Builders of packaging, textile and printing machines need a small V-groove guide roller bearing. Three or four rollers are bolted to a carriage and run along a pair of round hardened shafts. The carriage plates and shafts already exist, so the roller must fit them.

The rollers work among paper dust, lint and chips, with some oil mist but no washing down. Nobody services them between machine overhauls; a worn roller is replaced. The carriage is moved by small drives and sometimes by hand, so each roller must turn easily. The shaft pushes on the roller radially and sideways at once, and the side force can come from either side. Rollers on the opposite shaft keep the groove engaged.

| Need | Target or limit |
| --- | --- |
| Yearly volume | 200,000 |
| Factory cost | €1.50 at most |
| Guide shaft | 10 mm h6, hardened |
| Roller axis to shaft axis | 14.5 mm ± 0.05 |
| Carriage bolt | 7 mm g6 shank |
| Spacers on both sides | 9.5 mm outside diameter, 1 mm thick |
| Length clamped between spacers | 11 mm, +0/−0.12 |
| Bolt clamping force | 7 kN |
| Room for the roller | 25 mm diameter, 13 mm between plates |
| Mass | 25 g at most |
| Radial load | 400 N |
| Side load, together with the radial load | 200 N |
| Travel speed | 4 m/s |
| Drag torque under 100 N radial | 3 N mm at most |
| Travel without service, at full load | 2,000 km |
| Temperature | −10 to 100 °C |

---

**What the shaft does to the roller**

The shaft's surface comes within 14.5 − 5 = 9.5 mm of the roller axis. At the mid-plane, the wheel's wall, the bearing and the bolt must all fit inside that radius.

The contact forces pass through the shaft's centre, so the 200 N side load acts 14.5 mm from the roller axis. It tilts the wheel with 200 × 14.5 = 2,900 N mm. This moment, more than the 400 N, decides the bearing.

**Finding room for a bearing under the groove**

| Layout | Result |
| --- | --- |
| Plain bush on the bolt | Drag about 0.1 × 100 N × 3.5 mm = 35 N mm; the limit is 3 |
| Grooved tyre on two bought 7 × 14 bearings | Balls of about 2 mm; capacity goes with diameter squared, so each carries 40% of a 3.175 mm ball |
| One ball row in the wheel | Little resistance to tilt; the wheel rocks on its clearance |
| Two ball rows in the wheel | Chosen |

The outer ring is therefore the wheel itself, with both raceways ground into it.

The two rows sit 3.7 mm apart on a 12.3 mm pitch circle, with a contact angle of 25°. Set back to back, their load lines meet the axis 2 × (1.85 + 6.15 × tan 25°) = 9.44 mm apart. The tilt then adds 2,900 / 9.44 = 307 N to one row, which carries 200 + 307 = 507 N. The same row takes the thrust, up to about 300 N with the other row's reaction. Its equivalent static load, 0.5 × 507 + 0.38 × 300 = 368 N, is below 507 N, so the radial load rules. Set face to face, the load points would be only 2 mm apart and the tilt alone would put over 1,400 N on a row.

Seven balls of 3.175 mm per row give a static rating of 13.1 × 14 × 3.175² × cos 25° ≈ 1.7 kN, or about 840 N a row.

**The groove angle**

| Groove | Side load held at 400 N radial | Steel between groove and raceway |
| --- | --- | --- |
| 90° | 400 N | 0.6 mm at best, with no relief at the root |
| 120° | 400 × tan 30° = 231 N | 1.4 mm, with a relief slot |

I take 120°. It holds the required 200 N and keeps the wall. The shaft touches each flank at 20.3 mm diameter, 2.5 mm from the middle. With both loads acting, one flank carries ½ × (400 / sin 60° + 200 / cos 60°) = 431 N and the other 31 N, so both stay in contact.

The flanks would run out of ring width at 23.8 mm diameter. I stop at 22 mm, which leaves lands of 1.56 mm, edge radius included. A root slot 1.7 mm wide clears the shaft by 0.6 mm at its floor, takes dirt and gives the grinding wheel a run-out.

The loaded flank is a point contact. With N = 431 N, E* = 115 GPa and R = √(5 × 11.7) = 7.7 mm, the peak pressure is (6·N·E*² / (π³·R²))^⅓ ≈ 2.7 GPa. That calls for through-hardened bearing steel. The 25 g limit leaves room for solid steel rings.

**Getting fourteen balls in without a notch**

A split inner ring would take more balls, but its two halves must be ground as a matched pair. The cost aim favours a one-piece ring. It is pushed aside in the outer ring, and the balls enter through the crescent gap. Seven touching balls span 180° between the first and last centres; eight would span 209°, too much to enter without a filling notch.

Once spread out, the balls must stay spread, or the inner ring can drop off centre and the bearing falls apart. Each row gets a crown cage that snaps on from its own end. The balls guide it, and it stays 0.3 mm from both rings when centred.

**Keeping lint out without drag**

Two rubbing seals on a 10 mm diameter could each have only 3 / 2 / 5 = 0.3 N of friction, before counting the balls. I use metal shields that turn with the wheel and leave a 0.15 mm gap around the inner ring. The shield's bore, 10.3 mm, is smaller than the ring's 10.4 mm shoulder, so there is no way straight in along the axis. The price is that water can enter.

A separate retaining ring would be another piece to buy and fit. Instead, the shield's curled rim is spread under an undercut in the outer ring.

**Pieces and how they are made**

| Piece | Count | Material | Process | What it asks of the shape |
| --- | --- | --- | --- | --- |
| Outer ring | 1 | Bearing steel 100Cr6 | Turned from tube, hardened to 60 HRC, ground; raceways honed | Run-out between flanks; shield grooves finished soft |
| Inner ring | 1 | Bearing steel 100Cr6 | Turned from bar, hardened, ground; raceways honed | Stepped ends left as turned |
| Ball | 14 | Hardened chrome steel | Bought | Stock size, 1/8 inch |
| Cage | 2 | PA6-GF30 | Injection moulded | 1° draft, springing claws, sunk gate |
| Shield | 2 | Steel DC01, 0.2 mm | Blanked, drawn, pierced, tinned, curled | One thickness; slits in the rim |
| Grease | 0.2 ml | Lithium soap, K3N-30 | Bought | Filled for life |

Raceway radius is 1.65 mm, 0.52 of the ball diameter. Matching ball size to the rings sets a play of 0.003 mm along the contact line, about 0.007 mm radially from side to side.

**Order of assembly**

1. Put the inner ring into the outer ring and push it aside.
2. Feed the balls of both rows by turns into the gap.
3. Centre the inner ring and space the balls.
4. Snap in one cage from each side.
5. Put half of the grease in from each side.
6. Lay in the shields and spread their rims with a coned punch.

**Check against the brief**

| Target | Verdict |
| --- | --- |
| 200,000 a year | Met by choice of process: turning and grinding, moulding and press work all suit it |
| €1.50 | Not costed, so quotes for all pieces and assembly are needed before release; served by stock balls, a one-piece inner ring, moulded cages and shields without retaining rings |
| 10 mm shaft at 14.5 mm | Met at nominal size; flank grinding must hold the ± 0.05 |
| Bolt, spacers, 11 mm length | Met: bore 7 mm, 0/−0.008, so a g6 shank slides in or needs a light push; width 11 mm, 0/−0.12, end faces flat to 9.8 mm diameter |
| 7 kN clamp | Met: 7,000 N on 25.5 mm² of spacer contact is 275 MPa, on hardened steel that yields well above 1,000 MPa |
| Room | Met: 22 mm diameter in 25 mm, 11 mm wide in 13 mm |
| 25 g | Met: 17 g nominal; the drawn sizes work out at about 19 g |
| 400 N with 200 N | Met by calculation, with only 15% to spare at the groove (231 N of side load against 200 N); 507 N on a row rated about 840 N; 2.7 GPa on the flank, below the 4.2 GPa usual as a static limit for ball contacts |
| 4 m/s | To be tested: 4,000 / (π × 20.3) = 63 turns a second, about 3,760 rpm |
| 3 N mm | To be tested with the bolt tight, since the clamp takes up some of the play; estimate 1.5 to 2.2 N mm, but the grease's share, cold and at full speed, has yet to be worked out |
| 2,000 km | To be tested: with an estimated 2.1 kN dynamic rating a row, (2,100 / 507)³ million turns × 64 mm ≈ 4,500 km for the balls; flank and shaft wear and pitting at 2.7 GPa are open until run at full load |
| −10 to 100 °C | To be tested; the grease class covers −30 to 140 °C |
| Dust, lint, chips, oil mist | Not shown: fine dust can pass the 0.15 mm gap; if a run in paper dust spoils the grease, the gap must be narrowed |

**Trade-offs I accept**

- When the side load exceeds 0.58 of the radial load (231 N at 400 N), one flank lifts, and only the opposite rollers stop the wheel from climbing. The buyer must still confirm that at least 347 N presses radially whenever 200 N pushes sideways.
- The shields do not come out unharmed, so a rough roller is replaced whole.
- The single gate leaves a weld line in each cage. I place the gate a quarter pitch off a pocket, so that the line falls in a claw's root and not in a pocket's floor.
- Spreading the shield's rim needs press trials before the tools are fixed.

design.py (build123d, millimetres) builds the pieces and their assembly, and ends with product, the parts list, where each made piece names the folder of its shop programs. Its other words: bodies: what moves as one, the first standing still; joins: how the copies of a body hold; joints: a tree, each at 0 in the pose drawn; couples: gears, screws, belts and cables; order: each copy with the way it comes from, and how far; show: about six seconds of the product at work; stands: false if it is held, hung or bolted down; mounted: what a wall, door or bench holds; set: formed after fitting; planet: wheels on a carrier; part_of: the larger machine; carries: the load of its use; yearly: how many are made in a year; spec: the ratings, loads, sizes and flows of such a product; fills: oil, gas, sand, potting or vacuum in a vessel, not drawn.

FILE: design.py
"""V-groove guide roller 7 x 22 x 11: two rows of balls, two crown cages, two shields."""
from math import cos, radians, sin, sqrt, tan

from build123d import *


# Boundary sizes, ISO 492 normal class
BORE_D = 7  # takes a pin of 7 g6 or h6
OUTSIDE_D = 22
WIDTH = 11
EDGE_R = 0.3

# V groove for a guide shaft of 10 h6
V_ANGLE = 120
SHAFT_D = 10
SHAFT_OFFSET = 14.5  # roller axis to shaft axis
SLOT_W = 1.7
SLOT_D = 17.8
SLOT_R = 0.3  # in its corners

# Balls and raceways: two rows back to back
BALL_D = 3.175  # 1/8 inch
BALLS = 7  # in each row
BUNCH_ANGLE = 31.5  # from ball to ball while the rows are filled
PITCH_D = 12.3
ROW_Z = 1.85
RACE_R = 1.65
CONTACT_ANGLE = 25
PLAY = 0.003  # along the contact line: normal clearance, set by matching the balls' size to the rings
OUTER_SHOULDER_D = 14.2
INNER_SHOULDER_D = 10.4
STEP_Z = 4.3  # from here the inner ring steps down under the shield's lip
STEP_L = 0.3
INNER_END_D = 10
INNER_EDGE = 0.1
GREASE_ML = 0.2  # lithium soap, DIN 51825 K3N-30, for life

# Shield recess in each end of the outer ring
RECESS_D = 15.5
GROOVE_D = 16  # clear of the shield's curl
SEAT_Z = 4.6
SEAT_FILLET = 0.2

# Shield: its curled, slit rim is spread until it wedges between seat and undercut; heights count from the seat
SHEET = 0.2
SHIELD_BORE_D = 10.3  # clears the inner ring's end and overlaps its shoulder
LIP_D = 10.6
LIP_Z = 0.4
BAND_Z = 0.65
BAND_INNER_D, BAND_OUTER_D = 11, 13
CHANNEL_D = 13.7
BEND_R = 0.25  # in the middle of the sheet
CURL_R = 0.35
CURL_D = 15.8  # as spread
RIM_D = 15.4  # as curled and laid in: the mouth of the recess centres it
CRIMP = 0.02  # by which the undercut squeezes the curl
CURL_ANGLE = 250
SLITS = 9
SLIT_W = 0.2
SLIT_PHASE = 8

# Crown cage: its claws snap over the balls, which guide it; heights count from the balls' centres
CAGE_WALL = 1.3
CAGE_BACK = 0.8  # behind pockets and reliefs alike, so that it bends with the claws
CAGE_CHAMFER = 0.3  # clears the shield's channel when the cage floats outward on its balls
POCKET_D = 3.3
MOUTH_W = 3.02  # narrower than a ball
RELIEF_W = 0.8  # between two claws
RELIEF_R = 0.39
DRAFT = 1
GATE_ANGLE = 90  # a quarter pitch off a pocket, so that the fronts meet in the root of a claw
GATE_RECESS_W, GATE_RECESS_H = 1, 0.15  # sinks the gate's vestige in the back

# Working loads; the static rating is about 1700 N
RADIAL_N, THRUST_N = 400, 200

FACE_Z = WIDTH / 2
FLANK_SLOPE = tan(radians(90 - V_ANGLE / 2))
APEX_R = SHAFT_OFFSET - SHAFT_D / 2 / sin(radians(V_ANGLE / 2))
MOUTH_Z = (OUTSIDE_D / 2 - APEX_R) / FLANK_SLOPE
SLOT_EDGE_R = APEX_R + SLOT_W / 2 * FLANK_SLOPE
RACE_SHIFT = Vector(RACE_R - BALL_D / 2 - PLAY / 2, 0).rotate(Axis.Z, -CONTACT_ANGLE)
OUTER_RACE = Vector(PITCH_D / 2, ROW_Z) - RACE_SHIFT  # centres of the raceways' arcs, as (r, z)
INNER_RACE = Vector(PITCH_D / 2, ROW_Z) + RACE_SHIFT
GROOVE_TOP_Z = SEAT_Z + (CURL_R - CRIMP) * sqrt(2) - (GROOVE_D - CURL_D) / 2  # where the 45 degree undercut begins
FOOT_R = CURL_D / 2 - CURL_R  # where the curl leaves the seat
UNDERCUT = (GROOVE_D - RECESS_D) / 2
RELIEF_Z = POCKET_D / 2
CAGE_TOP = RELIEF_Z + CAGE_BACK
PARTING_Z = CAGE_TOP - CAGE_CHAMFER
CLAW_Z = sqrt(POCKET_D**2 - MOUTH_W**2) / 2
ROLLING_D = BALL_D * cos(radians(CONTACT_ANGLE))
CAGE_RATIO = (1 + ROLLING_D / PITCH_D) / 2  # turns for one turn of the wheel
BALL_RATIO = CAGE_RATIO * (PITCH_D - ROLLING_D) / ROLLING_D


def make_outer_ring():
    with BuildPart() as ring:
        with BuildSketch(Plane.XZ) as section:
            with BuildLine():
                Polyline(
                    (OUTER_SHOULDER_D / 2, 0), (SLOT_D / 2, 0), (SLOT_D / 2, SLOT_W / 2), (SLOT_EDGE_R, SLOT_W / 2),
                    (OUTSIDE_D / 2, MOUTH_Z), (OUTSIDE_D / 2, FACE_Z),
                    (RECESS_D / 2, FACE_Z), (RECESS_D / 2, GROOVE_TOP_Z + UNDERCUT), (GROOVE_D / 2, GROOVE_TOP_Z),
                    (GROOVE_D / 2, SEAT_Z), (OUTER_SHOULDER_D / 2, SEAT_Z), close=True)
            make_face()
            fillet(section.vertices().sort_by_distance((OUTSIDE_D / 2, FACE_Z))[0], EDGE_R)
            fillet(section.vertices().sort_by_distance((SLOT_D / 2, SLOT_W / 2))[0], SLOT_R)
            fillet(section.vertices().sort_by_distance((GROOVE_D / 2, SEAT_Z))[0], SEAT_FILLET)
            with Locations(OUTER_RACE):
                Circle(RACE_R, mode=Mode.SUBTRACT)
            mirror(about=Plane.XZ)
        revolve(axis=Axis.Z)
    return ring.part


def make_inner_ring():
    with BuildPart() as ring:
        with BuildSketch(Plane.XZ) as section:
            with BuildLine():
                Polyline(
                    (BORE_D / 2, 0), (INNER_SHOULDER_D / 2, 0), (INNER_SHOULDER_D / 2, STEP_Z), (INNER_END_D / 2, STEP_Z + STEP_L),
                    (INNER_END_D / 2, FACE_Z), (BORE_D / 2, FACE_Z), close=True)
            make_face()
            fillet(section.vertices().sort_by_distance((BORE_D / 2, FACE_Z))[0], EDGE_R)
            chamfer(section.vertices().sort_by_distance((INNER_END_D / 2, FACE_Z))[0], INNER_EDGE)
            with Locations(INNER_RACE):
                Circle(RACE_R, mode=Mode.SUBTRACT)
            mirror(about=Plane.XZ)
        revolve(axis=Axis.Z)
    return ring.part


def make_ball():
    with BuildPart() as ball:
        Sphere(BALL_D / 2)
    return ball.part


def make_cage():
    inside, outside = (PITCH_D - CAGE_WALL) / 2, (PITCH_D + CAGE_WALL) / 2
    lean = (PARTING_Z + CLAW_Z) * tan(radians(DRAFT))
    spread = (RELIEF_Z + CLAW_Z) * tan(radians(DRAFT))
    with BuildPart() as relief:
        with BuildSketch(Plane.YZ) as notch:
            Polygon((-RELIEF_W / 2 - spread, -CLAW_Z), (RELIEF_W / 2 + spread, -CLAW_Z),
                    (RELIEF_W / 2, RELIEF_Z), (-RELIEF_W / 2, RELIEF_Z), align=None)
            fillet(notch.vertices().group_by(Axis.Y)[-1], RELIEF_R)
        extrude(amount=CAGE_WALL, both=True)
    with BuildPart() as cage:
        with BuildSketch(Plane.XZ):
            Polygon((inside + lean, -CLAW_Z), (outside - lean, -CLAW_Z), (outside, PARTING_Z), (outside - CAGE_CHAMFER, CAGE_TOP),
                    (inside + CAGE_CHAMFER * tan(radians(DRAFT)), CAGE_TOP), (inside, PARTING_Z), align=None)
        revolve(axis=Axis.Z)
        with PolarLocations(PITCH_D / 2, BALLS):
            Sphere(POCKET_D / 2, rotation=(0, 90, 0), mode=Mode.SUBTRACT)
        with PolarLocations(PITCH_D / 2, BALLS, start_angle=180 / BALLS):
            add(relief.part, mode=Mode.SUBTRACT)
        with Locations((0, 0, CAGE_TOP)), PolarLocations(PITCH_D / 2, 1, start_angle=GATE_ANGLE):
            Box(2 * CAGE_WALL, GATE_RECESS_W, 2 * GATE_RECESS_H, mode=Mode.SUBTRACT)
    return cage.part


def shield_bends():
    """The middle of the sheet as (r, z), before the bore is pierced: lip, raised band and channel."""
    lip_z, band_z = LIP_Z - SHEET / 2, BAND_Z - SHEET / 2
    return [(0, lip_z), (LIP_D / 2, lip_z), (BAND_INNER_D / 2, band_z), (BAND_OUTER_D / 2, band_z), (CHANNEL_D / 2, SHEET / 2)]


def shield_slit():
    """A slit runs from the curl's tip to 45 degrees below its widest place, so that all that goes under the undercut is free to spread."""
    with BuildPart() as slit:
        with BuildSketch(Plane.XZ):
            Polygon((-CURL_R, CURL_R), (0, CURL_R), (2 * CURL_R, -CURL_R), (2 * CURL_R, FACE_Z), (-CURL_R, FACE_Z), align=None)
        extrude(amount=SLIT_W / 2, both=True)
    return slit.part


def make_shield():
    slit = shield_slit()
    with BuildPart() as shield:
        with BuildSketch(Plane.XZ):
            with BuildLine():
                FilletPolyline(*shield_bends(), (FOOT_R, SHEET / 2), radius=BEND_R)
                CenterArc((FOOT_R, CURL_R), CURL_R - SHEET / 2, -90, CURL_ANGLE)
            trace(line_width=SHEET)
        revolve(axis=Axis.Z)
        Hole(SHIELD_BORE_D / 2)
        with PolarLocations(FOOT_R, SLITS):
            add(slit, mode=Mode.SUBTRACT)
    return shield.part


CENTRE = (0, 0, OUTSIDE_D / 2)
AXIS = (1, 0, 0)
RIGHT = Location(CENTRE, (0, 90, 0))
LEFT = RIGHT * Rot(180, 0, 0)
BALL_ANGLES = [360 * k / BALLS for k in range(BALLS)]
BALL_PLACES = [side * Rot(0, 0, a) * Pos(PITCH_D / 2, 0, ROW_Z) for side in (RIGHT, LEFT) for a in BALL_ANGLES]

if __name__ == "__main__":
    ball, cage, shield = make_ball(), make_cage(), make_shield()
    assembly = Compound(children=[
        RIGHT * make_inner_ring(),  # Inner ring-1
        RIGHT * make_outer_ring(),  # Outer ring-1
        *[place * ball for place in BALL_PLACES],  # Ball
        *[side * Pos(0, 0, ROW_Z) * cage for side in (RIGHT, LEFT)],  # Cage
        *[side * Location((0, 0, SEAT_Z), (0, 0, SLIT_PHASE)) * shield for side in (RIGHT, LEFT)],  # Shield
    ])

ROWS = {1: range(1, BALLS + 1), 2: range(BALLS + 1, 2 * BALLS + 1)}  # the balls' numbers
SIDES = {1: 1, 2: -1}  # each row's way along the axis


def fill_rows():
    """The inner ring is pushed aside, and both rows are fed by turns into the one crescent gap, where the balls lie bunched.
    Only with the ring centred are they run round to their places."""
    sink = (PITCH_D + BALL_D - OUTER_SHOULDER_D) / 2 + 0.1
    aside, steps = {"Inner ring-1": [0, 0, 2 * sink]}, []
    for place in sorted(range(-(BALLS // 2), BALLS // 2 + 1), key=abs, reverse=True):  # counted from the gap's middle
        for n, side in zip(ROWS, (RIGHT, LEFT)):
            k = ROWS[n][place]
            steps.append({"put": [f"Ball-{k}"], "turn": {"at": CENTRE, "axis": [SIDES[n], 0, 0], "angle": -360 * place / BALLS},
                          "path": [[0, 0, sink], [SIDES[n] * WIDTH, 0, 0]], "aside": dict(aside)})
            if place:
                bunched = side * Rot(0, 0, BUNCH_ANGLE * place) * Pos(PITCH_D / 2, 0, ROW_Z)
                aside[f"Ball-{k}"] = list(bunched.position - BALL_PLACES[k - 1].position)
    return steps


product = {
    "name": "V-groove guide roller 7 x 22 x 11",
    "yearly": 200000,
    "pieces": {
        "Outer ring": {"folder": "outer_ring", "material": "bearing steel 100Cr6", "finish": "steel"},
        "Inner ring": {"folder": "inner_ring", "material": "bearing steel 100Cr6", "finish": "steel"},
        "Ball": {"bought": f"BALL {BALL_D}"},
        "Cage": {"folder": "cage", "material": "PA6-GF30", "finish": "#d8cfb0 plastic"},
        "Shield": {"folder": "shield", "material": "steel DC01", "finish": "steel", "set": True},
    },
    "bodies": {
        "inner ring": ["Inner ring-1"],
        "outer ring": ["Outer ring-1", "Shield-1", "Shield-2"],
        **{f"cage {n}": [f"Cage-{n}"] for n in ROWS},
        **{f"ball {k}": [f"Ball-{k}"] for n in ROWS for k in ROWS[n]},
    },
    # Each cage also snaps over its seven balls, which turn in it
    "joins": [[f"Shield-{n}", "Outer ring-1", "crimp"] for n in ROWS],
    "joints": [
        {"name": "wheel", "type": "hinge", "on": "inner ring", "moves": "outer ring", "at": CENTRE, "axis": AXIS},
        # A cage rides on its balls and touches neither ring; it only shares the inner ring's axis
        *[{"name": f"orbit {n}", "type": "hinge", "on": "inner ring", "moves": f"cage {n}", "at": CENTRE, "axis": AXIS} for n in ROWS],
        *[{"name": f"spin {k}", "type": "hinge", "on": f"cage {n}", "moves": f"ball {k}", "at": BALL_PLACES[k - 1].position, "axis": AXIS}
          for n in ROWS for k in ROWS[n]],
    ],
    "couples": [
        *[{"follows": f"orbit {n}", "drive": "wheel", "ratio": CAGE_RATIO, "friction": True, "planet": True,
           "between": [f"Ball-{ROWS[n][0]}", "Inner ring-1"]} for n in ROWS],
        *[{"follows": f"spin {k}", "drive": "wheel", "ratio": BALL_RATIO, "friction": True, "planet": True,
           "between": [f"Ball-{k}", "Outer ring-1"]} for n in ROWS for k in ROWS[n]],
    ],
    "order": [
        {"put": ["Outer ring-1"]},
        {"put": ["Inner ring-1"], "from": AXIS, "travel": WIDTH + 1},
        *fill_rows(),
        *[{"put": [f"Cage-{n}"], "from": [SIDES[n], 0, 0], "travel": WIDTH} for n in ROWS],
        # Half of the grease goes in from each side before its shield closes it
        *[{"put": [f"Shield-{n}"], "from": [SIDES[n], 0, 0], "travel": WIDTH} for n in ROWS],
    ],
    "show": [{"move": {"wheel": 720}, "seconds": 4, "steady": True}, {"move": {"wheel": 360}, "seconds": 2}],
    "stands": False,
    "mounted": ["Inner ring-1"],  # in use, by the carriage's bolt
    "part_of": "linear guide carriage",
    "fills": [{"in": "Outer ring-1", "of": "lithium grease", "litres": GREASE_ML / 1000}],
    "carries": [{"on": ["Outer ring-1"], "newtons": RADIAL_N}],
    "spec": {
        "size": [WIDTH, OUTSIDE_D, OUTSIDE_D],
        "grams": 17,
        "mates": [["Inner ring-1", f"bore {BORE_D}"], ["Outer ring-1", f"V groove {V_ANGLE} for shaft {SHAFT_D}"]],
        "loads": [{"on": "Outer ring-1", "newtons": RADIAL_N, "way": [0, 0, -1]}, {"on": "Outer ring-1", "newtons": THRUST_N, "way": AXIS}],
    },
}
